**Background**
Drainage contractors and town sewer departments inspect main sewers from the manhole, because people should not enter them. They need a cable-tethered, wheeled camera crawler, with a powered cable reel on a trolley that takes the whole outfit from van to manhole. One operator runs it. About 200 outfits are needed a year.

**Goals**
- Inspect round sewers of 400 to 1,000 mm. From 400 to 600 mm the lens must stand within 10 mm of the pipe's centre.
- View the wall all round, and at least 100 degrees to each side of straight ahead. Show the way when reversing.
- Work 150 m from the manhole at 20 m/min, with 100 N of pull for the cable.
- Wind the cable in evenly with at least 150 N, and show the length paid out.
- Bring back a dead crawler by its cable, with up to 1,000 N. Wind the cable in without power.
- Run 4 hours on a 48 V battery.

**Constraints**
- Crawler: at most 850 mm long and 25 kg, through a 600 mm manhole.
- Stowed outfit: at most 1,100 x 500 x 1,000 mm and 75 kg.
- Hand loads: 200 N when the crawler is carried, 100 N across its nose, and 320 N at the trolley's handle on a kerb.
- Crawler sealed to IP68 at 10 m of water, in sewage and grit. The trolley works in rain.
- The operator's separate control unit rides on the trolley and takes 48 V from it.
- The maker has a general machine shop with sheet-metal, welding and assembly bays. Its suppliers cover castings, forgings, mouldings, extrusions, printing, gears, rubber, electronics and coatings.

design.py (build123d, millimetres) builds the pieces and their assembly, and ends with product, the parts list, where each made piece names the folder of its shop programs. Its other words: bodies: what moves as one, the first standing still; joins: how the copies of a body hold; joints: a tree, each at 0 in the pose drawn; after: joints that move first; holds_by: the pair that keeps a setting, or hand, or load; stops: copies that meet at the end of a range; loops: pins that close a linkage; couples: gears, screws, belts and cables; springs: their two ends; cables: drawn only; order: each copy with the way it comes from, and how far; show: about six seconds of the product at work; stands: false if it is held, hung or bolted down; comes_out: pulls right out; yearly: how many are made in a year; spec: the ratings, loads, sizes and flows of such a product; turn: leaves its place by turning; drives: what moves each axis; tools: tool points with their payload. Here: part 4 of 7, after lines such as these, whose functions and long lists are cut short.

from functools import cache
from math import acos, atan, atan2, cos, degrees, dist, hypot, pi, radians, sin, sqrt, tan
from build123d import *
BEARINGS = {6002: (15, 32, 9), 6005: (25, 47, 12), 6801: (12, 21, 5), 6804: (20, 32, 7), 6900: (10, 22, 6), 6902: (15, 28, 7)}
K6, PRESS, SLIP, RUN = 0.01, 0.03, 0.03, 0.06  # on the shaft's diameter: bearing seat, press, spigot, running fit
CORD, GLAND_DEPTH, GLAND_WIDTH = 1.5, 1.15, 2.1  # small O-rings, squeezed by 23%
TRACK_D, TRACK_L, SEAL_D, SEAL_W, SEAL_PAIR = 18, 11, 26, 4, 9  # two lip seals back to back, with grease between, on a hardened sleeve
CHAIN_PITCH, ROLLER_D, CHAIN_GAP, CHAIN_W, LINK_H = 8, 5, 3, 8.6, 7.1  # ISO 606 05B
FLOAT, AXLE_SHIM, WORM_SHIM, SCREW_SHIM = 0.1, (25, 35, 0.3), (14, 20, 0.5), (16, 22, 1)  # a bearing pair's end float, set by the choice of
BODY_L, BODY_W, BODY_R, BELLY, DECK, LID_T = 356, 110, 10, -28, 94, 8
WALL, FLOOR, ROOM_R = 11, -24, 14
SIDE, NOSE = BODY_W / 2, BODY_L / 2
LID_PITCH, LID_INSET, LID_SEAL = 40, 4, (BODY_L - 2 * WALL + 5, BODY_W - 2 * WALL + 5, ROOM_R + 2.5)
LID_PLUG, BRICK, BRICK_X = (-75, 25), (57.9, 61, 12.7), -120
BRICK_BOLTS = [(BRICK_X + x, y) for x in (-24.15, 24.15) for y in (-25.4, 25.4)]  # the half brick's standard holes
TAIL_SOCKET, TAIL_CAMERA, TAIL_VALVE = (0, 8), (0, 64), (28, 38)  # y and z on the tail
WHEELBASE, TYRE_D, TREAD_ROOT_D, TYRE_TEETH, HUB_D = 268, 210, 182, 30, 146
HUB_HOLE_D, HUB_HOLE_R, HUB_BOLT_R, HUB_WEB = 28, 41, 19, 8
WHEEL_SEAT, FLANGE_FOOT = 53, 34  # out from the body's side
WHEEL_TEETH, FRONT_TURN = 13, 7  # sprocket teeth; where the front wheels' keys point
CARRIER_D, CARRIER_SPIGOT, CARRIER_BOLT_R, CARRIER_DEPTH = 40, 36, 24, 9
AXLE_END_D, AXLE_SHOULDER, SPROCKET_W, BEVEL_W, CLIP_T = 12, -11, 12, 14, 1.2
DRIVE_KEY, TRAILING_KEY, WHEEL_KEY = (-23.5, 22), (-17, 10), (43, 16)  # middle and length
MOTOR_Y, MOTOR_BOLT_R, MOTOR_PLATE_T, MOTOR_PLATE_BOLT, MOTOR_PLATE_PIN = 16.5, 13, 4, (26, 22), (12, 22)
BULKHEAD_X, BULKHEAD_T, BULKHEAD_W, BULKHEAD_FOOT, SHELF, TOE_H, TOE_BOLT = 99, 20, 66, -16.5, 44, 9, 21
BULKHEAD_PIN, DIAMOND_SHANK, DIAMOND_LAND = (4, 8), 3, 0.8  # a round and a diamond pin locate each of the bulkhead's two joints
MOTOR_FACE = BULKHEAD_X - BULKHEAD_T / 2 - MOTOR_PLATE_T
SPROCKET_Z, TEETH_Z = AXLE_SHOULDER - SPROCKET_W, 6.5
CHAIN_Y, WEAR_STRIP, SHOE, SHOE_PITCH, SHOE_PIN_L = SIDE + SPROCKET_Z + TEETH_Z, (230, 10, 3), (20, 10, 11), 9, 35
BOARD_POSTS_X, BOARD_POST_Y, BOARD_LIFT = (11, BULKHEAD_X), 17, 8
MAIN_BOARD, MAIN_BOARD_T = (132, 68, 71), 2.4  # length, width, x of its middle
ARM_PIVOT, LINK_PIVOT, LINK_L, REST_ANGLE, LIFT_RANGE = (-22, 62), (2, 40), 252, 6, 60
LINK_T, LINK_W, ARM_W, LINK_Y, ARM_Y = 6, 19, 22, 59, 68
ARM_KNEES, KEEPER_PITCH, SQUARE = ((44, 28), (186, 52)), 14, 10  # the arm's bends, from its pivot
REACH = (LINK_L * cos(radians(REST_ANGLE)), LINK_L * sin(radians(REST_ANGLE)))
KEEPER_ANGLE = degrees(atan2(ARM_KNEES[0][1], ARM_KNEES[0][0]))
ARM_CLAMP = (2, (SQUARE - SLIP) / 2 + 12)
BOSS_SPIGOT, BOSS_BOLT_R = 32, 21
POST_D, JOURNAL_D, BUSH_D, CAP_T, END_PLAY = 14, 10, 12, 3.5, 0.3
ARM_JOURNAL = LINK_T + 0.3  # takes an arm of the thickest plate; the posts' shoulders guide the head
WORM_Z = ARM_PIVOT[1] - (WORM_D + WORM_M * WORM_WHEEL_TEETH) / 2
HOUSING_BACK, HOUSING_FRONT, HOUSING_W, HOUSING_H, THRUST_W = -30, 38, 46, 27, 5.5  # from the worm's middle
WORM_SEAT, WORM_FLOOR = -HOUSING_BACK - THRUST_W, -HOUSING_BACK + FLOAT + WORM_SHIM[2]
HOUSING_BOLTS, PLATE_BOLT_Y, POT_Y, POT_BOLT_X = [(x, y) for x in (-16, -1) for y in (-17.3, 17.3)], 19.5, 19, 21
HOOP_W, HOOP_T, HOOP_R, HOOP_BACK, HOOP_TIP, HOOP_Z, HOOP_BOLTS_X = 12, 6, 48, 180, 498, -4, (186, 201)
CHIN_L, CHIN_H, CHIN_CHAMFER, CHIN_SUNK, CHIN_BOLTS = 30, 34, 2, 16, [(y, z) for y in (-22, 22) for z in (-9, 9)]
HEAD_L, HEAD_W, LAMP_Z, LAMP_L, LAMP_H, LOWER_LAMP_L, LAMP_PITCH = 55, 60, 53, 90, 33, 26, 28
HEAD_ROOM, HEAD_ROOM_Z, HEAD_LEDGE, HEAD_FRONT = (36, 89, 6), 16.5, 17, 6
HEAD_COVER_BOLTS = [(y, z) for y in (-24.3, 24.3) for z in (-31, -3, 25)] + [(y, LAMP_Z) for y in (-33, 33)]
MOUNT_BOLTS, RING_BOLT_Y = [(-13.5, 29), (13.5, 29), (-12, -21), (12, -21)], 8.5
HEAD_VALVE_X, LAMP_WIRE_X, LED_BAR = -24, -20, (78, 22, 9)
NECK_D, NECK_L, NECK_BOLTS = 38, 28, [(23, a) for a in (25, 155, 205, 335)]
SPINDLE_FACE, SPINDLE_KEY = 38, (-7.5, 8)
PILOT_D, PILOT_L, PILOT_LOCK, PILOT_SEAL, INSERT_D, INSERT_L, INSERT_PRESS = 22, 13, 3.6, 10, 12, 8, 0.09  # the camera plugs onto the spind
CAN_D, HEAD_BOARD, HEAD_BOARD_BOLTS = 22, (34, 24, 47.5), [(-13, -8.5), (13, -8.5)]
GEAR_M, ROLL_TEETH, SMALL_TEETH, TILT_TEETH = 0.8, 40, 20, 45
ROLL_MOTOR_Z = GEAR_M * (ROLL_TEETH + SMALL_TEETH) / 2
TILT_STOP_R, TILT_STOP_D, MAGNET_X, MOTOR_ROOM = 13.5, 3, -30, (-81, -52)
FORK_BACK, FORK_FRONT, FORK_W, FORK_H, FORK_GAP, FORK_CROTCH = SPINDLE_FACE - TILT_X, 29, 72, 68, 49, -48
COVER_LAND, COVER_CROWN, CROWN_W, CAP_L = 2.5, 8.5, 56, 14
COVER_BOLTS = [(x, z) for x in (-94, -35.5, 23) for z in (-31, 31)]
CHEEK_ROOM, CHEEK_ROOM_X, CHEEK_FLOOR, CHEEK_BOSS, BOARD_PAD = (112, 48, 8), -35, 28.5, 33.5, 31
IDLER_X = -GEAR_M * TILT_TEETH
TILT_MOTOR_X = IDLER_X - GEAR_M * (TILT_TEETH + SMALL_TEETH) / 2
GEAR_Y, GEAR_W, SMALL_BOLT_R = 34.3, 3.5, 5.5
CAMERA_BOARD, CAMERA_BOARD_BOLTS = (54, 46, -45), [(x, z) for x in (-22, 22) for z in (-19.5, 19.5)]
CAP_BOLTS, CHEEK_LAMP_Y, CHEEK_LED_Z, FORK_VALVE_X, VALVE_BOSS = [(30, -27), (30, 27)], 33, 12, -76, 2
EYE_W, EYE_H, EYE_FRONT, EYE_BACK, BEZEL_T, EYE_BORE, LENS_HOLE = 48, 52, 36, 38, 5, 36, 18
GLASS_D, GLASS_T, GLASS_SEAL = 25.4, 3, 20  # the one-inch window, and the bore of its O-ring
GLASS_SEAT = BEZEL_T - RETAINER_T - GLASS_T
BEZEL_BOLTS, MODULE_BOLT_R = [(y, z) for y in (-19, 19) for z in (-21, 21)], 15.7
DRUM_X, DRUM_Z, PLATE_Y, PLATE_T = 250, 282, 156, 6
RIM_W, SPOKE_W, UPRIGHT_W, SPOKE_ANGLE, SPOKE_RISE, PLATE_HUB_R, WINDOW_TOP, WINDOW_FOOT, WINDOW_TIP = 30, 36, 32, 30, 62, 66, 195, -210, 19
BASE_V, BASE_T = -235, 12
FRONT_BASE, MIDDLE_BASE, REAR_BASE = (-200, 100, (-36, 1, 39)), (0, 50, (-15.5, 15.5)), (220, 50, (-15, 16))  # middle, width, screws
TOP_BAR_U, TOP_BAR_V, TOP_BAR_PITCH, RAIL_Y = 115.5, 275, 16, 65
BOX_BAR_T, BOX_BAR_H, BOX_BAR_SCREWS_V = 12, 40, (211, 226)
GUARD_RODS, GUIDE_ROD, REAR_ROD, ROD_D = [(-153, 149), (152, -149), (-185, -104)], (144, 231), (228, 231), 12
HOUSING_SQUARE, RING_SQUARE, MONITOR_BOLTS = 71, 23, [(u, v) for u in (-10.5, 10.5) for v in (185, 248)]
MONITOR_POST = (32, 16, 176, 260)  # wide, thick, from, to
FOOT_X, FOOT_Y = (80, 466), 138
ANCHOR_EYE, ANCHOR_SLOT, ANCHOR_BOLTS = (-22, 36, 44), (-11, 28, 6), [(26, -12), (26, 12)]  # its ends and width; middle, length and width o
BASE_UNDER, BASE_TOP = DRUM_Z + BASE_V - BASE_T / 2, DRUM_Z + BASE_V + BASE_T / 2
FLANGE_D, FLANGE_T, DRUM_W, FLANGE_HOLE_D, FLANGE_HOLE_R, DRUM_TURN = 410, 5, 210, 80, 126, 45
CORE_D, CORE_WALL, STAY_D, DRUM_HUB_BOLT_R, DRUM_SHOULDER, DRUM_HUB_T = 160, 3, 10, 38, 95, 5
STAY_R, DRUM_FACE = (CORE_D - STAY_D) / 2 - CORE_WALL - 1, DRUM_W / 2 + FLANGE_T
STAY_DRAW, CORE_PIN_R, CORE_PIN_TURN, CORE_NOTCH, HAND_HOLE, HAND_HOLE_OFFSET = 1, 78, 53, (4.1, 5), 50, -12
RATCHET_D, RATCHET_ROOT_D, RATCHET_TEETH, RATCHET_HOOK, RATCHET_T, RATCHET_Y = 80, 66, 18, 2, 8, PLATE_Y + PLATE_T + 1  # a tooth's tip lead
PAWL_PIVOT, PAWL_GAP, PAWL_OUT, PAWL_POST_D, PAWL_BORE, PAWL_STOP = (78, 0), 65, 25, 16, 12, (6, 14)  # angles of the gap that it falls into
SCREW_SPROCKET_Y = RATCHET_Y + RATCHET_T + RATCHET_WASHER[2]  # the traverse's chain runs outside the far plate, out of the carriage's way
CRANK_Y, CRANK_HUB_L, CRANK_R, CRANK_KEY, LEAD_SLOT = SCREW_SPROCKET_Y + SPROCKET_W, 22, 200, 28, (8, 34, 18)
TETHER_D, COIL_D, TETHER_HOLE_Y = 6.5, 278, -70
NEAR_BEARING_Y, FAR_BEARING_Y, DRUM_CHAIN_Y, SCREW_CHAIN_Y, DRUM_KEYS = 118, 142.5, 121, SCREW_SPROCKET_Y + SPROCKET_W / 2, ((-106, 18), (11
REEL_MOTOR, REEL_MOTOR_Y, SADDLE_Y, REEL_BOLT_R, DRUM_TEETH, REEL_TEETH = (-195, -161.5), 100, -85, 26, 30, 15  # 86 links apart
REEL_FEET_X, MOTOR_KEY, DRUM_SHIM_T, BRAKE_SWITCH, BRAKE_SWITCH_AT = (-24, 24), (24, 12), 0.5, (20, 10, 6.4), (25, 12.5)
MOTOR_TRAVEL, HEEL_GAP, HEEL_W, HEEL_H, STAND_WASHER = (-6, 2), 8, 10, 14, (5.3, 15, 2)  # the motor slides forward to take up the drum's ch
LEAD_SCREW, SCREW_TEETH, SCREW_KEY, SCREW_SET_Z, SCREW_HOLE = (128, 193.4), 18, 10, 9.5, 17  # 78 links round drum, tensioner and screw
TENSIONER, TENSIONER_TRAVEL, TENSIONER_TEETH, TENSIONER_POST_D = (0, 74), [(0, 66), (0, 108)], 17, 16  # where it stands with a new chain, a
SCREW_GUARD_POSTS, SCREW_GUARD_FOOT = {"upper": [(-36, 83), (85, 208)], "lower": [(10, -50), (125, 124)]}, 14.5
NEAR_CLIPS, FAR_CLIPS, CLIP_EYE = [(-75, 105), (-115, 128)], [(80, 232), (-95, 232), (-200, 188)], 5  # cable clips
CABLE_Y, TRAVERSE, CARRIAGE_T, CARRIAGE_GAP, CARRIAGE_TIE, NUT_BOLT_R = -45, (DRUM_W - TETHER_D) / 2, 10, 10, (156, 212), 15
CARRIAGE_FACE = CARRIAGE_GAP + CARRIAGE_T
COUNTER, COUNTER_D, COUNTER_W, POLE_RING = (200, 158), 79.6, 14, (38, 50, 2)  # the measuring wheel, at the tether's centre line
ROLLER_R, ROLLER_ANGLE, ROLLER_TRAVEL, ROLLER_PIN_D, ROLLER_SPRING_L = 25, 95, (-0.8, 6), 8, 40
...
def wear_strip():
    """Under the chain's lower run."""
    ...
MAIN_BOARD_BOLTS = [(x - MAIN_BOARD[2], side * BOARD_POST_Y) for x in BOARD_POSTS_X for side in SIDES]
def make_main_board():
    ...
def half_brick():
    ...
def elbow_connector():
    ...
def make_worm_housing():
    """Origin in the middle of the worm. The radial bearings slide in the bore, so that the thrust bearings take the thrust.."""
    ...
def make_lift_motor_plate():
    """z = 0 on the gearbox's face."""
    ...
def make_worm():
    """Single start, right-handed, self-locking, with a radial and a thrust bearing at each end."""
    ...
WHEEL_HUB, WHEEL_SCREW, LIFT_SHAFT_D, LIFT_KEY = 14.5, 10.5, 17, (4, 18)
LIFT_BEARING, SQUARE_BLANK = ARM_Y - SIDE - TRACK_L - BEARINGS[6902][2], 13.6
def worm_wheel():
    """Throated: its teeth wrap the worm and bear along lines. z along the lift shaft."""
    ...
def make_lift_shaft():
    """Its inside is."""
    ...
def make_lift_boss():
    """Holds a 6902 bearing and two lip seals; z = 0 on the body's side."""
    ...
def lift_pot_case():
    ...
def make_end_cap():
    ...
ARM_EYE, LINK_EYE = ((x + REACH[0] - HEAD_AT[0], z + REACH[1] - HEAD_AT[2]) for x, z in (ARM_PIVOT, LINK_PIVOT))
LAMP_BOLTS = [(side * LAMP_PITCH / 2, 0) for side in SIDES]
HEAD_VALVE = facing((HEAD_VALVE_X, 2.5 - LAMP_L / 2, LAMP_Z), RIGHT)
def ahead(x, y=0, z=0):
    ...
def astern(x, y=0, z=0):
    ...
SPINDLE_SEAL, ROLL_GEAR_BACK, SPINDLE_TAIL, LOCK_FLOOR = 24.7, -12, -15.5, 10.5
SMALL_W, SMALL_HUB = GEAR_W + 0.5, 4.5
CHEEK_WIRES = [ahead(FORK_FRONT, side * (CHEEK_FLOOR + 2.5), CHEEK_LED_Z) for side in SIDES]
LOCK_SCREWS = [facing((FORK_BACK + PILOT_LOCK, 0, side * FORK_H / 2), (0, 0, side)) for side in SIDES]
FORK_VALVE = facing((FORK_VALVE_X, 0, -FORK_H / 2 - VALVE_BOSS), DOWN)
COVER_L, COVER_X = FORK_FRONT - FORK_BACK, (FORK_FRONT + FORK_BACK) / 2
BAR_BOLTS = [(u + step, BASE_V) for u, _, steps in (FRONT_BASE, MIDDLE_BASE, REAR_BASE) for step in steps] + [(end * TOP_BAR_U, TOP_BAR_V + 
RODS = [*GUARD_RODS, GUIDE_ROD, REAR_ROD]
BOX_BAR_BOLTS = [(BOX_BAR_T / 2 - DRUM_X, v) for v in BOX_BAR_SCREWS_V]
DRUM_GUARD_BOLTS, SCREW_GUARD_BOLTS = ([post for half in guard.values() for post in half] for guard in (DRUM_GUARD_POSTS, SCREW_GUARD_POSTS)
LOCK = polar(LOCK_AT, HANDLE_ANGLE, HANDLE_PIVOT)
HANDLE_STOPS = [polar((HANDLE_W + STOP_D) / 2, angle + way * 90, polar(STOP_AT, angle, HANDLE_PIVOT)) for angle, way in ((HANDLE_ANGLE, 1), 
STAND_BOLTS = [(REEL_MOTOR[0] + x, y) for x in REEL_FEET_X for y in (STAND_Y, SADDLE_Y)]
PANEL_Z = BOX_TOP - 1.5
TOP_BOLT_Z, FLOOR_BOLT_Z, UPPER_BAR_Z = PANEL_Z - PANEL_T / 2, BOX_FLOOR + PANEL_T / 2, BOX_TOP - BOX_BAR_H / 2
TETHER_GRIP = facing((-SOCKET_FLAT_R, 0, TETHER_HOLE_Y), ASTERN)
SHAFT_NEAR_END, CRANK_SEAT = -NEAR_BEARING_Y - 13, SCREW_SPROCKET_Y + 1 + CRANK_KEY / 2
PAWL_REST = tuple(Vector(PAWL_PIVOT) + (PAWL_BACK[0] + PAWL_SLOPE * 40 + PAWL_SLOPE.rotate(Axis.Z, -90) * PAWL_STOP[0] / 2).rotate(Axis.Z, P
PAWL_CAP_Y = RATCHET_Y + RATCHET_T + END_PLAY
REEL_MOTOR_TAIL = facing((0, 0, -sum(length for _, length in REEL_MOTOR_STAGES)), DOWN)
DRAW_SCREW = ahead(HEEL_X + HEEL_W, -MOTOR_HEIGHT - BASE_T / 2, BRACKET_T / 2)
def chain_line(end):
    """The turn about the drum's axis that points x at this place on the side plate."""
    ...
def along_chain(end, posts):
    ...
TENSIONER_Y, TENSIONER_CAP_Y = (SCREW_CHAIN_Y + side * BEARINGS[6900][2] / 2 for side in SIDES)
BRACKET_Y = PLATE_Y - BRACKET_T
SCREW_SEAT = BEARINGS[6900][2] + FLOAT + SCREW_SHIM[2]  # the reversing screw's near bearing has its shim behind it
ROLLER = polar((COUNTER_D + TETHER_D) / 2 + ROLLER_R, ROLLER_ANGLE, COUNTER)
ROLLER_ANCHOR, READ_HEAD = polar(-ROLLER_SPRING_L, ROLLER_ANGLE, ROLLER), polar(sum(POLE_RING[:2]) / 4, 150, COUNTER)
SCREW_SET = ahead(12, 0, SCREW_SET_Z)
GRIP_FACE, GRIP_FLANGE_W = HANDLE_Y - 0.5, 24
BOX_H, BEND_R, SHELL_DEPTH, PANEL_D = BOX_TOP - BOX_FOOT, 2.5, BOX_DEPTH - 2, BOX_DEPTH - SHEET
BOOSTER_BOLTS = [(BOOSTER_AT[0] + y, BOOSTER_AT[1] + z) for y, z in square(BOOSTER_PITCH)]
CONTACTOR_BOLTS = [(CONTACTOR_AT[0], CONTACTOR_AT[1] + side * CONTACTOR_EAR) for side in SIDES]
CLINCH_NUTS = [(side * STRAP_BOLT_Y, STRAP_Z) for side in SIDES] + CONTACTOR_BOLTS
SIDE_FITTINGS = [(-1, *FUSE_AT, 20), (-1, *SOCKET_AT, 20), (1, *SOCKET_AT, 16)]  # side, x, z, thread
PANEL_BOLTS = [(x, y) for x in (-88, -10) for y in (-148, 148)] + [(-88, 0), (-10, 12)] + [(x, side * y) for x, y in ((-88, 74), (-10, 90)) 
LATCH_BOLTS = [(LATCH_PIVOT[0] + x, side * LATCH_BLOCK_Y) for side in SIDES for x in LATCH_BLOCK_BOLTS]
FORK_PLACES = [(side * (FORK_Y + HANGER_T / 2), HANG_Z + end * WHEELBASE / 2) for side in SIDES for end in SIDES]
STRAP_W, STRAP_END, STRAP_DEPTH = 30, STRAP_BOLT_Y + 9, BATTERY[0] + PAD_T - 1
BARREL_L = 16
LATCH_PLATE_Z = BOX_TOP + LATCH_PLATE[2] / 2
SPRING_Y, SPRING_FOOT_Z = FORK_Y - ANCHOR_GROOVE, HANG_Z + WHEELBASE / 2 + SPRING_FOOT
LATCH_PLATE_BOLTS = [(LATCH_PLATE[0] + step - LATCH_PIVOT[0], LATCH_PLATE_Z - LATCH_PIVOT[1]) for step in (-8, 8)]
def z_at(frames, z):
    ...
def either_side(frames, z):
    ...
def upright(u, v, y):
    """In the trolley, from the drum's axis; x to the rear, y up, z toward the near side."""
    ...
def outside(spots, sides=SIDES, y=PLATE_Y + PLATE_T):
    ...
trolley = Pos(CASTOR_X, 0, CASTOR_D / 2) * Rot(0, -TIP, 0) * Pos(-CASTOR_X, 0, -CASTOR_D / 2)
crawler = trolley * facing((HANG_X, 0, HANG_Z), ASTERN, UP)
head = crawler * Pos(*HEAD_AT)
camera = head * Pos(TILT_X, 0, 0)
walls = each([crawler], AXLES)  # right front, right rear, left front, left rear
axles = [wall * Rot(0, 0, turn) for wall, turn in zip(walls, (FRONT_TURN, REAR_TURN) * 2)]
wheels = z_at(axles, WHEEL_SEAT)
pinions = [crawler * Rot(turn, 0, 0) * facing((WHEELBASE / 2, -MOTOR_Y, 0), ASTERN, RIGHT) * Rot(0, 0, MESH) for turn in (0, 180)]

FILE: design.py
drive_motors = [crawler * ahead(MOTOR_FACE, side * MOTOR_Y) for side in SIDES]
bulkhead, drive_plate = crawler * ahead(BULKHEAD_X), crawler * ahead(MOTOR_FACE)
CHAIN_TOP = sprocket_r(WHEEL_TEETH) + LINK_H / 2
foot_pins = [crawler * facing((BULKHEAD_X, side * MOTOR_Y, BULKHEAD_FOOT - BULKHEAD_PIN[1] / 2), UP, LEFT) for side in SIDES]
plate_pins = each([drive_plate], both_sides(MOTOR_PLATE_PIN, 0))
shoes = [crawler * Pos(BULKHEAD_X, side * CHAIN_Y, CHAIN_TOP) for side in SIDES]
main_board = crawler * Pos(MAIN_BOARD[2], 0, SHELF + BOARD_LIFT)

housing = crawler * Pos(ARM_PIVOT[0], 0, WORM_Z)
worm = housing * facing((0, 0, 0), AHEAD, UP)
lift_motor = housing * ahead(HOUSING_BACK - 4)
lift = crawler * facing((ARM_PIVOT[0], 0, ARM_PIVOT[1]), LEFT, UP)
bosses = each([crawler], BOSSES)
noses = z_at(walls, FLANGE_FOOT - 1) + z_at(bosses, ARM_Y - SIDE - 1)
arms = [crawler * facing((ARM_PIVOT[0], side * (ARM_Y + LINK_T / 2), ARM_PIVOT[1]), RIGHT) for side in SIDES]
links = [crawler * facing((LINK_PIVOT[0], side * (LINK_Y + LINK_T / 2), LINK_PIVOT[1]), RIGHT) * Rot(0, 0, REST_ANGLE) for side in SIDES]
keepers = [crawler * on_side(side, *ARM_PIVOT, ARM_Y + LINK_T) * Rot(0, 0, -side * KEEPER_ANGLE) for side in SIDES]
base_posts = [crawler * on_side(side, *LINK_PIVOT) for side in SIDES]
link_posts, arm_posts = ([head * on_side(side, *eye, HEAD_W / 2) for side in SIDES] for eye in (LINK_EYE, ARM_EYE))
base_caps = z_at(base_posts, LINK_Y - SIDE + LINK_T + END_PLAY / 2)
link_caps = z_at(link_posts, LINK_Y - HEAD_W / 2 + LINK_T + END_PLAY / 2)
arm_caps = z_at(arm_posts, ARM_Y - HEAD_W / 2 + ARM_JOURNAL + END_PLAY / 2)

neck, roll = head * ahead(0), head * facing((0, 0, 0), AHEAD, UP)
roll_plate = head * ahead(-HEAD_LEDGE - 2)
head_cover = head * facing((-HEAD_L, 0, 0), ASTERN, RIGHT)
head_board = head * facing((-HEAD_LEDGE - BOARD_LIFT, 0, HEAD_BOARD[2]), ASTERN, RIGHT)
lamps = [head * ahead(0, 0, side * LAMP_Z) for side in SIDES]
small_motors = [roll_plate * Pos(0, ROLL_MOTOR_Z), camera * on_side(-1, TILT_MOTOR_X, 0, CHEEK_FLOOR - 2) * Rot(0, 0, 90)]
SMALL_SHAFT = 11.5
small_shafts = [motor * Rot(0, 0, turn + 180 / SMALL_TEETH) for motor, turn in zip(small_motors, (90, -90))]
small_pinions = z_at(small_shafts, SMALL_SHAFT - SMALL_W)
trunnions = [camera * on_side(side, 0, 0, EYE_W / 2) for side in SIDES]
idler = camera * on_side(-1, IDLER_X, 0, CHEEK_BOSS)
fork_covers = [camera * on_side(side, COVER_X, 0, FORK_W / 2) for side in SIDES]
lamp_caps = [camera * facing((FORK_FRONT, side * FORK_W / 2, 0), AHEAD, (0, 0, -side)) for side in SIDES]
bezel = camera * ahead(EYE_FRONT)
camera_board = camera * on_side(1, CAMERA_BOARD[2], 0, BOARD_PAD)
valves = [head * HEAD_VALVE, camera * FORK_VALVE]

drum_axis = trolley * facing((DRUM_X, 0, DRUM_Z), LEFT)
drum = drum_axis * Rot(0, 0, -DRUM_TURN)
drum_ends = [drum * Rot(180, 0, 0), drum]
drum_housings = [upright(0, 0, -PLATE_Y) * Rot(180, 0, 0), upright(0, 0, PLATE_Y)]
TENSIONER_AT = along_chain(LEAD_SCREW, [TENSIONER])[0]
DRUM_CHAIN = DRUM_TEETH, REEL_TEETH, hypot(*REEL_MOTOR), degrees(atan2(REEL_MOTOR[1], REEL_MOTOR[0])) - DRUM_TURN
SCREW_CHAIN = SCREW_TEETH, SCREW_TEETH, hypot(*LEAD_SCREW), degrees(atan2(LEAD_SCREW[1], LEAD_SCREW[0])) - DRUM_TURN, (TENSIONER_AT, TENSIONER_TEETH)
(_, MOTOR_TURN), (_, TENSIONER_TURN, SCREW_TURN) = (chain_pins(*loop)[1] for loop in (DRUM_CHAIN, SCREW_CHAIN))
motor_line, screw_line = (drum_axis * chain_line(end) for end in (REEL_MOTOR, LEAD_SCREW))
reel_motor = drum_axis * Pos(REEL_MOTOR[0], -REEL_MOTOR[1], REEL_MOTOR_Y)
reel_shaft = motor_line * Pos(DRUM_CHAIN[2], 0, REEL_MOTOR_Y) * Rot(0, 0, MOTOR_TURN)
reel_stand, stand_bolts = upright(*REEL_MOTOR, REEL_MOTOR_Y + BRACKET_T), [trolley * facing((DRUM_X + u, y, BASE_UNDER), DOWN) for u, y in STAND_BOLTS]
screw_axis = screw_line * Pos(SCREW_CHAIN[2], 0) * Rot(0, 0, SCREW_TURN)
tensioner, tensioner_cap = screw_line * Pos(*TENSIONER_AT, TENSIONER_Y) * Rot(0, 0, TENSIONER_TURN), outside([TENSIONER], [1], TENSIONER_CAP_Y)
release = reel_motor * REEL_MOTOR_TAIL
crank_cap = drum * Pos(0, 0, CRANK_Y + CRANK_HUB_L)
pawl_pivot, pawl_cap = upright(*PAWL_PIVOT, RATCHET_Y + RATCHET_T) * Rot(0, 0, PAWL_OUT), outside([PAWL_PIVOT], [1], PAWL_CAP_Y)
carriage, counter, carriage_tie, roller = (upright(*p, CABLE_Y) for p in (LEAD_SCREW, COUNTER, CARRIAGE_TIE, ROLLER))
nut = carriage * Pos(0, 0, CARRIAGE_FACE) * Rot(180, 0, 0)
carriage_caps = either_side([counter, carriage_tie], CARRIAGE_FACE)
ROLLER_WAY = (*polar(1, ROLLER_ANGLE), 0)
roller_springs = [roller * facing((0, 0, side * (CARRIAGE_FACE + ANCHOR_GROOVE)), ROLLER_WAY, (0, 0, side)) for side in (1, -1)]
handle = upright(*HANDLE_PIVOT, 0) * Rot(0, 0, HANDLE_ANGLE)
handle_arms = z_at([handle, handle * Rot(180, 0, 0)], HANDLE_Y)
grip = handle * Pos(HANDLE_L, 0)
castors = [trolley * on_side(side, CASTOR_X, CASTOR_D / 2, CASTOR_Y) for side in SIDES]
castor_brackets = [trolley * facing((CASTOR_X, side * FLOOR_W / 2, CASTOR_D / 2), (0, side, 0), (-side, 0, 0)) for side in SIDES]
feet = [trolley * Pos(x, side * FOOT_Y, BASE_UNDER) for x in FOOT_X for side in SIDES]
box_front = trolley * facing((-BOX_DEPTH, 0, BOX_FOOT), ASTERN, RIGHT)
REEL_BOARD_X = -10
reel_board = trolley * facing((REEL_BOARD_X, 0, REEL_BOARD[2]), ASTERN, RIGHT)
side_fittings = [trolley * facing((x, side * BOX_W / 2, z), (0, side, 0), (-side, 0, 0)) for side, x, z, _ in SIDE_FITTINGS]
glands = [trolley * ahead(0, y, z) for y, z in BOX_GLANDS]
controls = {name: trolley * Pos(x, y, BOX_TOP) for name, (x, y, _, _) in CONTROLS.items()}
buttons, knobs = [controls["Stop button"], controls["Main switch"]], [controls["Speed knob"], controls["Mode knob"]]
latch = trolley * facing((LATCH_PIVOT[0], 0, LATCH_PIVOT[1]), RIGHT)
spring_top, spring_foot = (trolley * Pos(SPRING_X, SPRING_Y, z) for z in (LATCH_PLATE_Z, SPRING_FOOT_Z))
latch_faces = [latch * facing((0, 0, side * (LATCH_Y + LATCH_T)), (0, 0, side)) for side in (1, -1)]

at = {
    # crawler body and wheels
    "Body": [crawler],
    "Lid": [crawler * Pos(0, 0, DECK)],
    "Lid seal": [crawler * Pos(0, 0, DECK - 1.55 / 2)],
    "Lid screw": [crawler * Pos(x, y, DECK + LID_T) for x, y in LID_BOLTS],
    "Lid connector": [crawler * Pos(*LID_PLUG, DECK + LID_T)],
    "Crawler converter": [crawler * Pos(BRICK_X, 0, DECK)],
    "Crawler converter screw": [crawler * facing((*p, DECK - BRICK[2]), DOWN) for p in BRICK_BOLTS],
    "Tether connector": [crawler * on_tail(*TAIL_SOCKET)],
    "Rear camera": [crawler * on_tail(*TAIL_CAMERA)],
    "Fill valve": [crawler * on_tail(*TAIL_VALVE)],
    "Axle carrier": walls,
    "Axle shim": z_at(walls, -AXLE_SEAT),
    "Carrier screw": each(walls, ring(CARRIER_BOLT_R, 6, 4, 0)),
    "Spigot O-ring": z_at(walls + [neck, bezel], -GLAND_DEPTH / 2),
    "Axle bearing inner": each(walls, [Pos(0, 0, z) for z in (-CARRIER_DEPTH, 14)]),
    "Shaft seal": z_at(noses, -SEAL_PAIR),
    "Outer shaft seal": flipped(noses),
    "Seal sleeve": z_at(noses, 1 - TRACK_L),
    "Drive axle": axles[::2],
    "Trailing axle": axles[1::2],
    "Drive key": each(axles[::2], [on_shaft(AXLE_END_D, 4, DRIVE_KEY[0])]),
    "Short key": each(axles[1::2], [on_shaft(AXLE_END_D, 4, TRAILING_KEY[0])]),
    "Wheel key": each(axles, [on_shaft(AXLE_END_D, 4, WHEEL_KEY[0])]),
    "Axle sprocket": z_at(axles, SPROCKET_Z),
    "Wheel chain": each(walls[::2], [Rot(0, 0, 180) * Pos(0, 0, SPROCKET_Z + TEETH_Z)]),
    "Bevel wheel": z_at(axles[::2], MOTOR_Y - SIDE),
    "Axle clip": [wall * Pos(0, 0, SPROCKET_Z - hub - CLIP_T) * Rot(0, 0, turn) for wall, hub, turn in zip(walls, (BEVEL_W, 0) * 2, (-90, -90, 90, 90))],
    "Motor bulkhead": [bulkhead],
    "Bulkhead screw": [crawler * Pos(BULKHEAD_X, 0, SHELF - 27)],
    "Toe washer": [crawler * Pos(BULKHEAD_X + TOE_BOLT, 0, BULKHEAD_FOOT + TOE_H)],
    "Toe screw": [crawler * Pos(BULKHEAD_X + TOE_BOLT, 0, BULKHEAD_FOOT + TOE_H + 1)],
    "Bulkhead pin": [foot_pins[0], plate_pins[0]],
    "Diamond pin": [foot_pins[1], plate_pins[1]],
    "Drive motor plate": [drive_plate],
    "Drive plate screw": flipped(each([drive_plate], both_sides(MOTOR_PLATE_BOLT, 0))),
    "Wear strip": [crawler * Pos(0, side * CHAIN_Y, FLOOR) for side in SIDES],
    "Chain shoe": shoes,
    "Shoe pin": each(shoes, [Pos(-SHOE_PITCH / 2, 0, 3 + SHOE_PIN_L)]),
    "Shoe screw": each(shoes, [Pos(SHOE_PITCH / 2, 0, SHOE[2] + 30)]),
    "Shoe nut": each(shoes, [Pos(SHOE_PITCH / 2, 0, SHELF - CHAIN_TOP)]),
    "Drive motor": drive_motors,
    "Drive motor shaft": flipped(z_at(pinions, WHEELBASE / 2 - MOTOR_FACE)),
    "Drive motor screw": each(drive_motors, ring(MOTOR_BOLT_R, 4, MOTOR_PLATE_T)),
    "Bevel pinion": pinions,
    "Pinion bearing inner": each(pinions, [Pos(0, 0, PINION_SHOULDER + z) for z in (0, BULKHEAD_T - 7)]),
    "Wheel flange": wheels,
    "Wheel pin": each(wheels, ring(HUB_BOLT_R, 3, -12.5, 60)),
    "Hub": wheels,
    "Tyre": wheels,
    "Wheel screw": each(wheels, ring(HUB_BOLT_R, 3, HUB_WEB - 5, 0)),
    "End cap": wheels + base_caps + link_caps + arm_caps + carriage_caps + [crank_cap] + pawl_cap + tensioner_cap,
    "Axle screw": z_at(wheels, CAP_T),
    "Main board": [main_board],
    "Board spacer": [main_board * Pos(*p, -BOARD_LIFT) for p in MAIN_BOARD_BOLTS],
    "Main board screw": [main_board * Pos(*p, MAIN_BOARD_T) for p in MAIN_BOARD_BOLTS],
    # lift
    "Worm housing": [housing],
    "Worm housing screw": [housing * Pos(x, y, HOUSING_H / 2 - 5) for x, y in HOUSING_BOLTS],
    "Worm": [worm],
    "Worm shim": z_at([worm], WORM_FLOOR - WORM_SHIM[2]),
    "Thrust bearing": z_at([*flipped([worm]), worm], WORM_SEAT),
    "Thrust bearing seat": z_at([*flipped([worm]), worm], -HOUSING_BACK - 1.5),
    "Worm bearing inner": [worm * Pos(0, 0, z) for z in (-WORM_SEAT, WORM_SEAT - 6)],
    "Lift motor plate": [lift_motor],
    "Lift motor": [lift_motor],
    "Lift motor shaft": [worm * Pos(0, 0, HOUSING_BACK - 4)],
    "Lift motor screw": each([lift_motor], ring(MOTOR_BOLT_R + 0.5, 4, 4)),
    "Motor plate screw": flipped([lift_motor * Pos(side * PLATE_BOLT_Y, 0) for side in SIDES]),
    "Worm wheel": [lift],
    "Worm wheel set screw": [lift * Rot(0, 0, 45) * ahead((LIFT_SHAFT_D - SLIP) / 2 + 6, 0, WHEEL_SCREW)],
    "Lift shaft": [lift],
    "Lift key": [lift * on_shaft(LIFT_SHAFT_D, 5, LIFT_KEY[0])],
    "Lift potentiometer": [lift * Pos(0, 0, POT_Y)],
    "Lift potentiometer rotor": [lift * Pos(0, 0, POT_Y - 4)],
    "Potentiometer screw": [housing * Pos(POT_BOLT_X, POT_Y, HOUSING_H / 2 + 4)],
    "Lift boss": bosses,
    "Boss O-ring": z_at(bosses, -GLAND_DEPTH / 2),
    "Lift bearing inner": z_at(bosses, LIFT_BEARING),
    "Boss screw": each(bosses, ring(BOSS_BOLT_R, 4, 3)),
    "Lift arm": arms,
    "Arm keeper": keepers,
    "Shaft end screw": z_at(keepers, 4),
    "Keeper screw": each(keepers, [Pos(KEEPER_PITCH, 0, 4)]),
    "Arm clamp screw": each(arms, [facing((*ARM_CLAMP, 0), LEFT)]),
    "Lift link": links,
    "Pivot bush": each(arms, [Pos(*REACH, -LINK_T / 2)]) + each(links, [Pos(x, 0, -LINK_T / 2) for x in (0, LINK_L)]) + handle_arms,
    "Base post": base_posts,
    "Link post": link_posts,
    "Arm post": arm_posts,
    "Base post screw": z_at(base_caps, CAP_T),
    "Link post screw": z_at(link_caps, CAP_T),
    "Arm post screw": z_at(arm_caps, CAP_T),
    "Hoop bracket": [crawler * Pos(NOSE, 0, HOOP_Z)],
    "Hoop bracket screw": [crawler * ahead(NOSE + CHIN_L - CHIN_SUNK, y, HOOP_Z + z) for y, z in CHIN_BOLTS],
    "Hoop": [crawler * Pos(HOOP_BACK, 0, HOOP_Z)],
    "Hoop screw": [crawler * on_side(side, x, HOOP_Z, HOOP_R + HOOP_T / 2) for side in SIDES for x in HOOP_BOLTS_X],
    # head
    "Head block": [head],
    "Head cover": [head_cover],
    "Head seal": [head * astern(GLAND_DEPTH / 2 - HEAD_L, 0, HEAD_ROOM_Z)],
    "Head cover screw": [head_cover * Pos(*p, 3) for p in HEAD_COVER_BOLTS],
    "Head connector": [head_cover * Pos(0, LAMP_Z - 2, 3)],
    "Motor can": [head_cover * Pos(0, ROLL_MOTOR_Z)],
    "Head board": [head_board],
    "Head board spacer": [head_board * Pos(*p, -BOARD_LIFT) for p in HEAD_BOARD_BOLTS],
    "Head board screw": [head_board * Pos(*p, 1.6) for p in HEAD_BOARD_BOLTS],
    "Lamp bar": lamps,

    "Lamp O-ring": z_at(z_at(lamps, -LED_BAR[2]) + each([camera], CHEEK_WIRES), -GLAND_DEPTH / 2),
    "Lamp bezel": lamps,
    "Lamp screw": each(lamps, [Pos(*p, 5) for p in LAMP_BOLTS]),
    "Wire way plug": [head * facing((LAMP_WIRE_X, 0, -LAMP_Z - LAMP_H / 2), DOWN)],
    "Purge washer": valves,
    "Purge screw": z_at(valves, 1.6),
    "Neck": [neck],
    "Neck screw": [neck * Pos(*polar(*p), 7) for p in NECK_BOLTS],
    "Roll bearing inner": [neck * Pos(0, 0, z) for z in (-3, 14)],
    "Bearing spacer": [neck * Pos(0, 0, 4)],
    "Roll spindle": [roll],
    "Rotary O-ring": [roll * Pos(0, 0, SPINDLE_SEAL)],
    "Spindle O-ring": [roll * Pos(0, 0, SPINDLE_FACE + PILOT_SEAL)],
    "Spindle screw": z_at(each([camera], LOCK_SCREWS), LOCK_FLOOR + 12 - FORK_H / 2),
    "Camera socket": [roll * Pos(0, 0, SPINDLE_FACE + PILOT_L)],
    "Camera plug": [roll * Pos(0, 0, SPINDLE_FACE + PILOT_L)],
    "Spindle bush": [roll * Pos(0, 0, SPINDLE_TAIL)],
    "Spindle key": [roll * on_shaft(20, 3, SPINDLE_KEY[0])],
    "Roll gear": [roll * Pos(0, 0, ROLL_GEAR_BACK)],
    "Spindle circlip": [roll * Pos(0, 0, ROLL_GEAR_BACK - CLIP_T)],
    "Roll motor plate": [roll_plate],
    "Roll plate screw": flipped([roll_plate * Pos(*p) for p in MOUNT_BOLTS]),
    "Camera slip ring": [roll_plate],
    "Camera slip ring rotor": [roll_plate * Pos(0, 0, -5.8)],
    "Slip ring screw": flipped([roll_plate * Pos(side * RING_BOLT_Y, 0, -2) for side in SIDES]),
    "Camera motor": small_motors,
    "Camera motor shaft": small_shafts,
    "Camera motor screw": each(small_motors, ring(SMALL_BOLT_R, 2, 2, 0)),
    "Camera pinion": small_pinions,
    "Camera pinion set screw": each(small_pinions, [ahead(0.375 * (3 - SLIP) + 3, 0, -SMALL_HUB / 2)]),
    # camera
    "Fork": [camera],
    "Fork cover": fork_covers,
    "Fork seal": [camera * on_side(side, CHEEK_ROOM_X, 0, (FORK_W - GLAND_DEPTH) / 2) for side in SIDES],
    "Fork cover screw": each(fork_covers, [Pos(x - COVER_X, z, COVER_LAND) for x, z in COVER_BOLTS]),
    "Lamp cap": lamp_caps,
    "Cheek lamp": each(lamp_caps, [Pos(0, CHEEK_LAMP_Y - FORK_W / 2)]),
    "Lamp cap screw": each(lamp_caps, [Pos(z, y - FORK_W / 2, CAP_L - 6) for y, z in CAP_BOLTS]),
    "Camera board": [camera_board],
    "Camera board screw": [camera_board * Pos(*p, 1.6) for p in CAMERA_BOARD_BOLTS],
    "Tilt housing": [camera],
    "Drive trunnion": trunnions[:1],
    "Wire trunnion": trunnions[1:],
    "Trunnion O-ring": z_at(trunnions, 2.2),
    "Tilt bearing inner": z_at(trunnions, CHEEK_FLOOR - EYE_W / 2),
    "Tilt gear": [trunnions[0] * Pos(0, 0, GEAR_Y - EYE_W / 2) * Rot(0, 0, 180)],
    "Tilt stop pin": [camera * on_side(-1, -TILT_STOP_R, 0, CHEEK_BOSS - 5.5)],
    "Tilt magnet": [camera * on_side(1, MAGNET_X, 0, EYE_W / 2 - 3.5)],
    "Tilt idler": [idler * Pos(0, 0, 0.1) * Rot(0, 0, 180)],
    "Idler pin": [idler],
    "Idler screw": [idler * Pos(0, 0, GEAR_W + 1.4)],
    "Camera bezel": [bezel],
    "Bezel screw": [bezel * Pos(*p, BEZEL_T) for p in BEZEL_BOLTS],
    "Lens lamp": [bezel * Pos(0, 0, BEZEL_T)],
    "Window": [bezel * Pos(0, 0, GLASS_SEAT)],
    "Window O-ring": [bezel * Pos(0, 0, GLASS_SEAT - GLAND_DEPTH / 2)],
    "Window retainer": [bezel * Pos(0, 0, GLASS_SEAT + GLASS_T)],
    "Camera module": [bezel * Pos(0, 0, -4)],
    "Module screw": flipped(each([bezel], ring(MODULE_BOLT_R, 4, -6, 0))),
    # trolley frame
    "Near plate": outside([(0, 0)], [-1], PLATE_Y),
    "Far plate": outside([(0, 0)], [1], PLATE_Y),
    "Front base bar": [trolley * Pos(DRUM_X + FRONT_BASE[0], 0, DRUM_Z + BASE_V)],
    "Middle base bar": [trolley * Pos(DRUM_X + MIDDLE_BASE[0], 0, DRUM_Z + BASE_V)],
    "Rear base bar": [trolley * Pos(DRUM_X + REAR_BASE[0], 0, DRUM_Z + BASE_V)],
    "Top bar": [trolley * Pos(DRUM_X + end * TOP_BAR_U, 0, DRUM_Z + TOP_BAR_V) for end in SIDES],
    "Rail": [trolley * ahead(DRUM_X, side * RAIL_Y, DRUM_Z + TOP_BAR_V) for side in SIDES],
    "Rail screw": [trolley * facing((DRUM_X + end * (TOP_BAR_U + BRACKET_T / 2), side * RAIL_Y, DRUM_Z + TOP_BAR_V), (end, 0, 0)) for end in SIDES for side in SIDES],
    "Upper box bar": [trolley * Pos(BOX_BAR_T / 2, 0, UPPER_BAR_Z)],
    "Lower box bar": [trolley * Pos(BOX_BAR_T / 2, 0, BASE_TOP)],
    "Base screw": [trolley * facing((BOX_BAR_T / 2, y, BASE_UNDER), DOWN) for y in LOWER_BAR_BOLTS_Y],
    "Tie rod": [upright(*p, 0) for p in RODS],
    "Bar screw": outside(BAR_BOLTS),
    "Rod screw": outside(RODS),
    "Box bar screw": outside(BOX_BAR_BOLTS),
    "Housing screw": outside(square(HOUSING_SQUARE)),
    "Near plate screw": outside(square(RING_SQUARE) + MONITOR_BOLTS, [-1]),
    "Monitor post": [upright(0, MONITOR_POST[2], -PLATE_Y)],
    "Monitor clamp": [trolley * Pos(DRUM_X, MONITOR_POST[1] / 2 - PLATE_Y, DRUM_Z + MONITOR_POST[3])],
    "Foot": feet,
    "Foot screw": flipped(z_at(feet, -10)),
    "Anchor eye": [trolley * Pos(0, 0, BASE_UNDER)],
    "Anchor screw": [trolley * facing((x, y, BASE_UNDER - PLATE_T), DOWN) for x, y in ANCHOR_BOLTS],
    # drum and traverse
    "Drum shaft": [drum],
    "Drum core": [drum],
    "Core pin": each(drum_ends, ring(CORE_PIN_R, 4, DRUM_W / 2 - 4, CORE_PIN_TURN)),
    "Drum connector": [drum * TETHER_GRIP],
    "Core grommet": [drum * Pos(0, 0, TETHER_HOLE_Y)],
    "Tether coil": [drum],
    "Drum stay": each([drum], ring(STAY_R, 4, STAY_DRAW / 2)),
    "Drum flange": z_at(drum_ends, DRUM_W / 2),
    "Stay screw": each(drum_ends, ring(STAY_R, 4, DRUM_FACE)),
    "Drum hub": z_at(drum_ends, DRUM_FACE),
    "Drum hub screw": each(drum_ends, ring(DRUM_HUB_BOLT_R, 4, DRUM_FACE + DRUM_HUB_T)),
    "Near drum key": [drum * on_shaft(25, 8, DRUM_KEYS[0][0])],
    "Far drum key": [drum * on_shaft(25, 8, DRUM_KEYS[1][0])],
    "Drum sprocket": [drum * Pos(0, 0, NEAR_BEARING_Y)],
    "Traverse sprocket": [drum * Pos(0, 0, SCREW_SPROCKET_Y)],
    "Drum spacer": [drum * Pos(0, 0, NEAR_BEARING_Y + SPROCKET_W)],
    "Drum shim": [drum * Pos(0, 0, FAR_BEARING_Y - DRUM_SHIM_T)],
    "Flange cover": z_at(drum_ends, DRUM_FACE),
    "Ratchet wheel": [upright(0, 0, RATCHET_Y + RATCHET_T) * Rot(0, 0, DRUM_TURN)],
    "Ratchet washer": [drum * Pos(0, 0, RATCHET_Y + RATCHET_T)],
    "Pawl": [pawl_pivot],
    "Pawl post": outside([PAWL_PIVOT], [1], PLATE_Y),
    "Pawl stop": outside([PAWL_REST], [1], PLATE_Y),
    "Pawl screw": z_at(pawl_cap, CAP_T),
    "Drum bearing inner": [drum_ends[0] * Pos(0, 0, NEAR_BEARING_Y), drum * Pos(0, 0, FAR_BEARING_Y)],
    "Near housing": drum_housings[:1],
    "Far housing": drum_housings[1:],
    "Drum slip ring": drum_housings[:1],
    "Drum slip ring rotor": z_at(drum_housings[:1], 10.2),
    "Drum shaft bush": [drum * Pos(0, 0, SHAFT_NEAR_END)],
    "Crank key": [drum * on_shaft(14, 5, CRANK_SEAT)],
    "Crank hub": [drum * Pos(0, 0, CRANK_Y)],
    "Crank": [drum_axis * Pos(0, 0, CRANK_Y) * Rot(0, 0, 90 + TIP)],
    "Crank screw": [crank_cap * Pos(0, 0, CAP_T)],
    "Reel motor": [reel_motor],
    "Reel motor shaft": [reel_shaft],
    "Brake lever": [release],
    "Brake switch": [release * Pos(*BRAKE_SWITCH_AT)],
    "Reel motor stand": [reel_stand],
    "Reel motor saddle": [upright(*REEL_MOTOR, SADDLE_Y + BRACKET_T / 2)],
    "Stand washer": stand_bolts,
    "Stand screw": z_at(stand_bolts, STAND_WASHER[2]),
    "Chain adjusting screw": [reel_stand * DRAW_SCREW],
    "Reel motor screw": each([reel_motor], ring(REEL_BOLT_R, 4, BRACKET_T)),
    "Motor sprocket": [reel_shaft * Pos(0, 0, NEAR_BEARING_Y - REEL_MOTOR_Y)],
    "Motor key": [reel_shaft * on_shaft(14, 5, MOTOR_KEY[0])],
    "Sprocket set screw": [reel_shaft * ahead(15, 0, NEAR_BEARING_Y - REEL_MOTOR_Y + 8.7)],
    "Drum chain": z_at([motor_line], DRUM_CHAIN_Y),
    "Traverse chain": z_at([screw_line], SCREW_CHAIN_Y),
    "Tensioner nut": outside([TENSIONER], [1], PLATE_Y),
    "Tensioner post": outside([TENSIONER], [1]),
    "Tensioner bearing": [tensioner],
    "Tensioner sprocket": [tensioner],
    "Tensioner screw": z_at(tensioner_cap, CAP_T),
    "Upper drum guard": [motor_line],
    "Lower drum guard": [motor_line],
    "Upper traverse guard": [screw_line],
    "Lower traverse guard": [screw_line],
    "Guard screw": outside(DRUM_GUARD_BOLTS, [1]),
    "Traverse guard screw": z_at(outside(SCREW_GUARD_BOLTS, [1]), SCREW_GUARD_FOOT),
    "Cable clip": [upright(*p, -PLATE_Y) * Rot(180, 0, 0) * Rot(0, 0, SPOKE_ANGLE) for p in NEAR_CLIPS] + [upright(*p, PLATE_Y) for p in FAR_CLIPS] + [trolley * ahead(DRUM_X + TOP_BAR_U + BRACKET_T / 2, 110, DRUM_Z + TOP_BAR_V)],
    "Near bracket": outside([HANDLE_PIVOT], [-1], BRACKET_Y),
    "Far bracket": outside([HANDLE_PIVOT], [1], BRACKET_Y),
    "Reversing screw": [screw_axis],
    "Screw bearing inner": outside([LEAD_SCREW], y=BRACKET_Y),
    "Screw shim": outside([LEAD_SCREW], [-1], BRACKET_Y + SCREW_SEAT - SCREW_SHIM[2]),
    "Screw sprocket": [screw_axis * Pos(0, 0, SCREW_SPROCKET_Y)],
    "Screw spacer": [screw_axis * Pos(0, 0, BRACKET_Y + BEARINGS[6900][2])],
    "Screw key": [screw_axis * on_shaft(10, 3, SCREW_CHAIN_Y)],
    "Traverse set screw": [screw_axis * Pos(0, 0, SCREW_SPROCKET_Y) * SCREW_SET * Pos(0, 0, 0.2)],
    "Carriage": [carriage * Pos(0, 0, z) for z in (CARRIAGE_GAP, -CARRIAGE_FACE)],
    "Carriage pin": z_at([counter, carriage_tie], -END_PLAY / 2),
    "Carriage spacer": [carriage_tie * Pos(0, 0, -CARRIAGE_GAP)],
    "Wheel spacer": either_side([counter], 6),
    "Carriage screw": z_at(carriage_caps, CAP_T),
    "Reversing nut": [nut],
    "Nut screw": flipped(each([nut], ring(NUT_BOLT_R, 2, -4, 0))),
    "Guide bush": [upright(*p, CABLE_Y - z) for z in (CARRIAGE_GAP, -CARRIAGE_FACE) for p in (GUIDE_ROD, REAR_ROD)],
    "Length encoder": flipped([upright(*READ_HEAD, CABLE_Y + CARRIAGE_FACE)]),
    "Measuring wheel": flipped([counter]),
    "Pole ring": z_at(flipped([counter]), COUNTER_W / 2),
    "Counter bearing inner": either_side([counter], 0),
    "Roller post": [roller],
    "Cable roller": [roller],
    "Roller anchor": either_side([roller, upright(*ROLLER_ANCHOR, CABLE_Y)], CARRIAGE_FACE),
    "Roller spring": roller_springs,
    # handle
    "Handle arm": handle_arms,
    "Handle bar": [handle * Pos(sum(HANDLE_BAR_AT) / 2, 0) * Rot(90, 0, 0)],
    "Handle rod": [handle * Pos(RUNG_AT, 0), grip],
    "Handle screw": each(handle_arms, [Pos(x, 0, LINK_T) for x in (*HANDLE_BAR_AT, RUNG_AT, HANDLE_L)]),
    "Grip flange": z_at([grip * Rot(180, 0, 0), grip], -GRIP_FACE),
    "Grip tube": [grip],
    "Handle pivot": outside([HANDLE_PIVOT]),
    "Handle stop": outside(HANDLE_STOPS, y=PLATE_Y - 16),
    "Index plunger": outside([LOCK], [1]),
    "Index plunger pin": outside([LOCK], [1]),
    # box and hanger
    "Box shell": [trolley * Pos(0, 0, BOX_FOOT)],
    "Box top": [trolley * Pos(0, 0, PANEL_Z - PANEL_T)],
    "Box floor": [trolley * Pos(0, 0, BOX_FLOOR)],
    "Control panel": [trolley * Pos(0, 0, PANEL_Z)],
    "Panel screw": [trolley * Pos(*p, BOX_TOP) for p in PANEL_BOLTS],
    "Button nut": z_at(buttons, PANEL_Z - BOX_TOP - 5),
    "Contact block": z_at(buttons, -BARREL_L),
    "Speed potentiometer": z_at(knobs[:1], PANEL_Z - BOX_TOP),
    "Mode switch": z_at(knobs[1:], PANEL_Z - BOX_TOP),
    "Knob nut": knobs,
    "Lamp nut": [controls["Power lamp"] * Pos(0, 0, PANEL_Z - BOX_TOP - 2.5)],
    **{name: [place] for name, place in controls.items()},
    "Box screw": [trolley * ahead(BOX_BAR_T, y, z) for z in (FLOOR_BOLT_Z, TOP_BOLT_Z) for y in BOX_BOLTS_Y],
    "Box front": [box_front],
    "Box front screw": [box_front * Pos(y, z - BOX_FOOT, PANEL_T) for z in (FLOOR_BOLT_Z, TOP_BOLT_Z) for y in BOX_BOLTS_Y],
    "Kick strip": [box_front * Pos(0, KICK_Z - BOX_FOOT, PANEL_T)],
    "Kick strip screw": [box_front * Pos(y, KICK_Z - BOX_FOOT, PANEL_T + KICK_STRIP[1]) for y in KICK_BOLTS_Y],
    "Edge seal": [trolley * Pos(-SHELL_DEPTH, side * (BOX_W - SHEET) / 2, BOX_FOOT) for side in SIDES],
    "Fuse holder": side_fittings[:1],
    "Capped socket": side_fittings[1:2],
    "Socket nut": z_at(side_fittings[:2], -SHEET - 5),
    "Charging socket": side_fittings[2:],
    "Charging socket nut": z_at(side_fittings[2:], -SHEET - 5),
    "Box gland": glands,
    "Gland nut": z_at(glands, -SHEET - 4),
    "Battery": [trolley * Pos(-SHEET, 0, BOX_FLOOR + PANEL_T)],
    "Battery strap": [trolley * Pos(-SHEET, 0, STRAP_Z)],
    "Battery pad": [trolley * Pos(-SHEET - STRAP_DEPTH, 0, STRAP_Z)],
    "Strap nut": [trolley * ahead(0, *p) for p in CLINCH_NUTS[:2]],
    "Strap screw": [trolley * astern(-2 * SHEET, *p) for p in CLINCH_NUTS[:2]],
    "Tether converter": [trolley * Pos(-SHEET, *BOOSTER_AT)],
    "Tether converter screw": [trolley * ahead(0, *p) for p in BOOSTER_BOLTS],
    "Contactor": [trolley * Pos(-SHEET, *CONTACTOR_AT)],
    "Contactor nut": [trolley * ahead(0, *p) for p in CONTACTOR_BOLTS],
    "Contactor screw": [trolley * astern(-2 * SHEET, *p) for p in CONTACTOR_BOLTS],
    "Reel board": [reel_board],
    "Reel board standoff": [reel_board * Pos(*p, REEL_BOARD_X) for p in REEL_BOARD_BOLTS],
    "Reel board screw": [reel_board * Pos(*p, 1.6) for p in REEL_BOARD_BOLTS],
    "Castor bracket": castor_brackets,
    "Castor screw": each(castor_brackets, [Pos(0, 0, PLATE_T)] + [Pos(side * CASTOR_BOLT_X, FLOOR_BOLT_Z - CASTOR_D / 2, PLATE_T) for side in SIDES]),
    "Castor axle": [trolley * on_side(1, CASTOR_X, CASTOR_D / 2, 0)],
    "Castor spacer": z_at(castors, CASTOR_W + 0.5),
    "Castor centre": castors,
    "Castor tread": castors,
    "Hanger fork": [trolley * facing((HANG_X, y, z), RIGHT) for y, z in FORK_PLACES],
    "Hanger screw": [trolley * ahead(-BOX_DEPTH, y, z + step) for y, z in FORK_PLACES for step in HANGER_BOLTS_Z],
    "Latch block": [latch * Pos(0, 0, -side * LATCH_BLOCK_Y) for side in SIDES],
    "Latch block screw": [trolley * Pos(*p, BOX_TOP + 6.5) for p in LATCH_BOLTS],
    "Latch rod": [latch],
    "Latch stop": [trolley * on_side(side, HANG_X + LATCH_STOP[0], HANG_Z + WHEELBASE / 2 + LATCH_STOP[1], LATCH_Y + LATCH_T + 2 - LATCH_STOP_PIN[1]) for side in SIDES],
    "Latch arm": [latch * Pos(0, 0, -side * (LATCH_Y + LATCH_T / 2)) for side in SIDES],
    "Latch plate": [trolley * Pos(LATCH_PLATE[0], 0, LATCH_PLATE_Z)],
    "Spring anchor": [spring_top * astern(ANCHOR_GROOVE), spring_foot * facing((0, ANCHOR_GROOVE, 0), RIGHT)],
    "Latch spring": [spring_top],
    "Latch rod screw": latch_faces,
    "Latch plate screw": [face * Pos(x, way * z) for face, way in zip(latch_faces, (1, -1)) for x, z in LATCH_PLATE_BOLTS],
}
BEARING_NUMBERS = {"Counter bearing": 6900, "Pinion bearing": 6902, "Axle bearing": 6002, "Worm bearing": 6900, "Lift bearing": 6902, "Roll bearing": 6804, "Tilt bearing": 6801, "Drum bearing": 6005, "Screw bearing": 6900}
at.update({f"{name} outer": at[f"{name} inner"] for name in BEARING_NUMBERS})


def placed(name, shape):
    return [place * shape for place in at[name]]


if __name__ == "__main__":
    assembly = Compound(children=[
        *placed("Body", make_body()),  # Body
        *placed("Lid", make_lid()),  # Lid
        *placed("Lid seal", cord_ring(LID_SEAL, 2)),  # Lid seal
        *placed("Lid screw", flat_screw(3, 14)),  # Lid screw
        *placed("Lid connector", elbow_connector()),  # Lid connector
        *placed("Crawler converter", half_brick()),  # Crawler converter
        *placed("Crawler converter screw", cap_screw(3, 16)),  # Crawler converter screw
        *placed("Tether connector", fitting(20, 16, (28, 5), (22, 12), (26, 30), (18, 44), (11, 60))),  # Tether connector
        *placed("Rear camera", fitting(24, 26, (32, 9), (26, 11))),  # Rear camera
        *placed("Fill valve", fitting(8, 11, (13, 4), (9, 9), (11, 18))),  # Fill valve
        *placed("Axle carrier", make_axle_carrier()),  # Axle carrier
        *placed("Axle shim", sleeve(*AXLE_SHIM)),  # Axle shim
        *placed("Carrier screw", flat_screw(3, 10)),  # Carrier screw
        *placed("Spigot O-ring", o_ring(CARRIER_SPIGOT)),  # Spigot O-ring
        *placed("Axle bearing inner", inner_ring(6002)),  # Axle bearing inner
        *placed("Axle bearing outer", outer_ring(6002)),  # Axle bearing outer
        *placed("Shaft seal", lip_seal()),  # Shaft seal
        *placed("Outer shaft seal", lip_seal()),  # Outer shaft seal
        *placed("Seal sleeve", make_seal_sleeve()),  # Seal sleeve
        *placed("Drive axle", make_drive_axle()),  # Drive axle
        *placed("Trailing axle", make_trailing_axle()),  # Trailing axle
        *placed("Drive key", key(4, DRIVE_KEY[1])),  # Drive key
        *placed("Short key", key(4, TRAILING_KEY[1])),  # Short key
        *placed("Wheel key", key(4, WHEEL_KEY[1])),  # Wheel key
        *placed("Axle sprocket", sprocket(WHEEL_TEETH, AXLE_END_D, 20, 4, TEETH_Z)),  # Axle sprocket

        *placed("Wheel chain", chain(WHEEL_TEETH, WHEEL_TEETH, WHEELBASE, FRONT_TURN + 180)),  # Wheel chain
        *placed("Bevel wheel", bevel_wheel()),  # Bevel wheel
        *placed("Axle clip", clip(10, 20, 8.3)),  # Axle clip
        *placed("Motor bulkhead", make_motor_bulkhead()),  # Motor bulkhead
        *placed("Bulkhead screw", cap_screw(5, 40)),  # Bulkhead screw
        *placed("Toe washer", sleeve(5.3, 10, 1)),  # Toe washer
        *placed("Toe screw", cap_screw(5, 16)),  # Toe screw
        *placed("Bulkhead pin", dowel(*BULKHEAD_PIN)),  # Bulkhead pin
        *placed("Diamond pin", diamond_pin(*BULKHEAD_PIN)),  # Diamond pin
        *placed("Drive motor plate", make_drive_motor_plate()),  # Drive motor plate
        *placed("Drive plate screw", cap_screw(5, 12)),  # Drive plate screw
        *placed("Wear strip", wear_strip()),  # Wear strip
        *placed("Chain shoe", make_chain_shoe()),  # Chain shoe
        *placed("Shoe pin", fitting(4, SHOE_PIN_L, (6, 1))),  # Shoe pin
        *placed("Shoe screw", cap_screw(4, 30)),  # Shoe screw
        *placed("Shoe nut", thin_nut(4, 7, 2.2)),  # Shoe nut
        *placed("Drive motor", gearmotor(18.95, 8, (MOTOR_BOLT_R, 4), 3, (32, 44), (31, 48), (28, 10))),  # Drive motor
        *placed("Drive motor shaft", motor_shaft(8, 20)),  # Drive motor shaft
        *placed("Drive motor screw", flat_screw(3, 10)),  # Drive motor screw
        *placed("Bevel pinion", bevel_pinion()),  # Bevel pinion
        *placed("Pinion bearing inner", inner_ring(6902)),  # Pinion bearing inner
        *placed("Pinion bearing outer", outer_ring(6902)),  # Pinion bearing outer
        *placed("Wheel flange", make_wheel_flange()),  # Wheel flange
        *placed("Wheel pin", dowel(6, 20)),  # Wheel pin
        *placed("Hub", make_hub()),  # Hub
        *placed("Tyre", make_tyre()),  # Tyre
        *placed("Wheel screw", cap_screw(5, 12)),  # Wheel screw
        *placed("End cap", make_end_cap()),  # End cap
        *placed("Axle screw", flat_screw(5, 12)),  # Axle screw
        *placed("Main board", make_main_board()),  # Main board
        *placed("Board spacer", sleeve(3.2, 6, BOARD_LIFT)),  # Board spacer
        *placed("Main board screw", cap_screw(3, 16)),  # Main board screw
        *placed("Worm housing", make_worm_housing()),  # Worm housing
        *placed("Worm housing screw", cap_screw(4, 30)),  # Worm housing screw
        *placed("Worm", make_worm()),  # Worm
        *placed("Worm shim", sleeve(*WORM_SHIM)),  # Worm shim
        *placed("Thrust bearing", sleeve(10, 17.8, THRUST_W - 1.5)),  # Thrust bearing
        *placed("Thrust bearing seat", sleeve(10.2, 18, 1.5)),  # Thrust bearing seat
        *placed("Worm bearing inner", inner_ring(6900)),  # Worm bearing inner
        *placed("Worm bearing outer", outer_ring(6900)),  # Worm bearing outer
        *placed("Lift motor plate", make_lift_motor_plate()),  # Lift motor plate
        *placed("Lift motor", gearmotor(16.95, 6, (MOTOR_BOLT_R + 0.5, 4), 3, (32, 44), (26, 44))),  # Lift motor
        *placed("Lift motor shaft", motor_shaft(6, 10.5, 2)),  # Lift motor shaft
        *placed("Lift motor screw", flat_screw(3, 10)),  # Lift motor screw
        *placed("Motor plate screw", cap_screw(3, 10)),  # Motor plate screw
        *placed("Worm wheel", worm_wheel()),  # Worm wheel
        *placed("Worm wheel set screw", set_screw(4, 6)),  # Worm wheel set screw
        *placed("Lift shaft", make_lift_shaft()),  # Lift shaft
        *placed("Lift key", key(5, LIFT_KEY[1])),  # Lift key
        *placed("Lift potentiometer", lift_pot_case()),  # Lift potentiometer
        *placed("Lift potentiometer rotor", sleeve(LIFT_SHAFT_D - SLIP - PRESS, 21.8, 8)),  # Lift potentiometer rotor
        *placed("Potentiometer screw", cap_screw(3, 10)),  # Potentiometer screw
        *placed("Lift boss", make_lift_boss()),  # Lift boss
        *placed("Boss O-ring", o_ring(BOSS_SPIGOT)),  # Boss O-ring
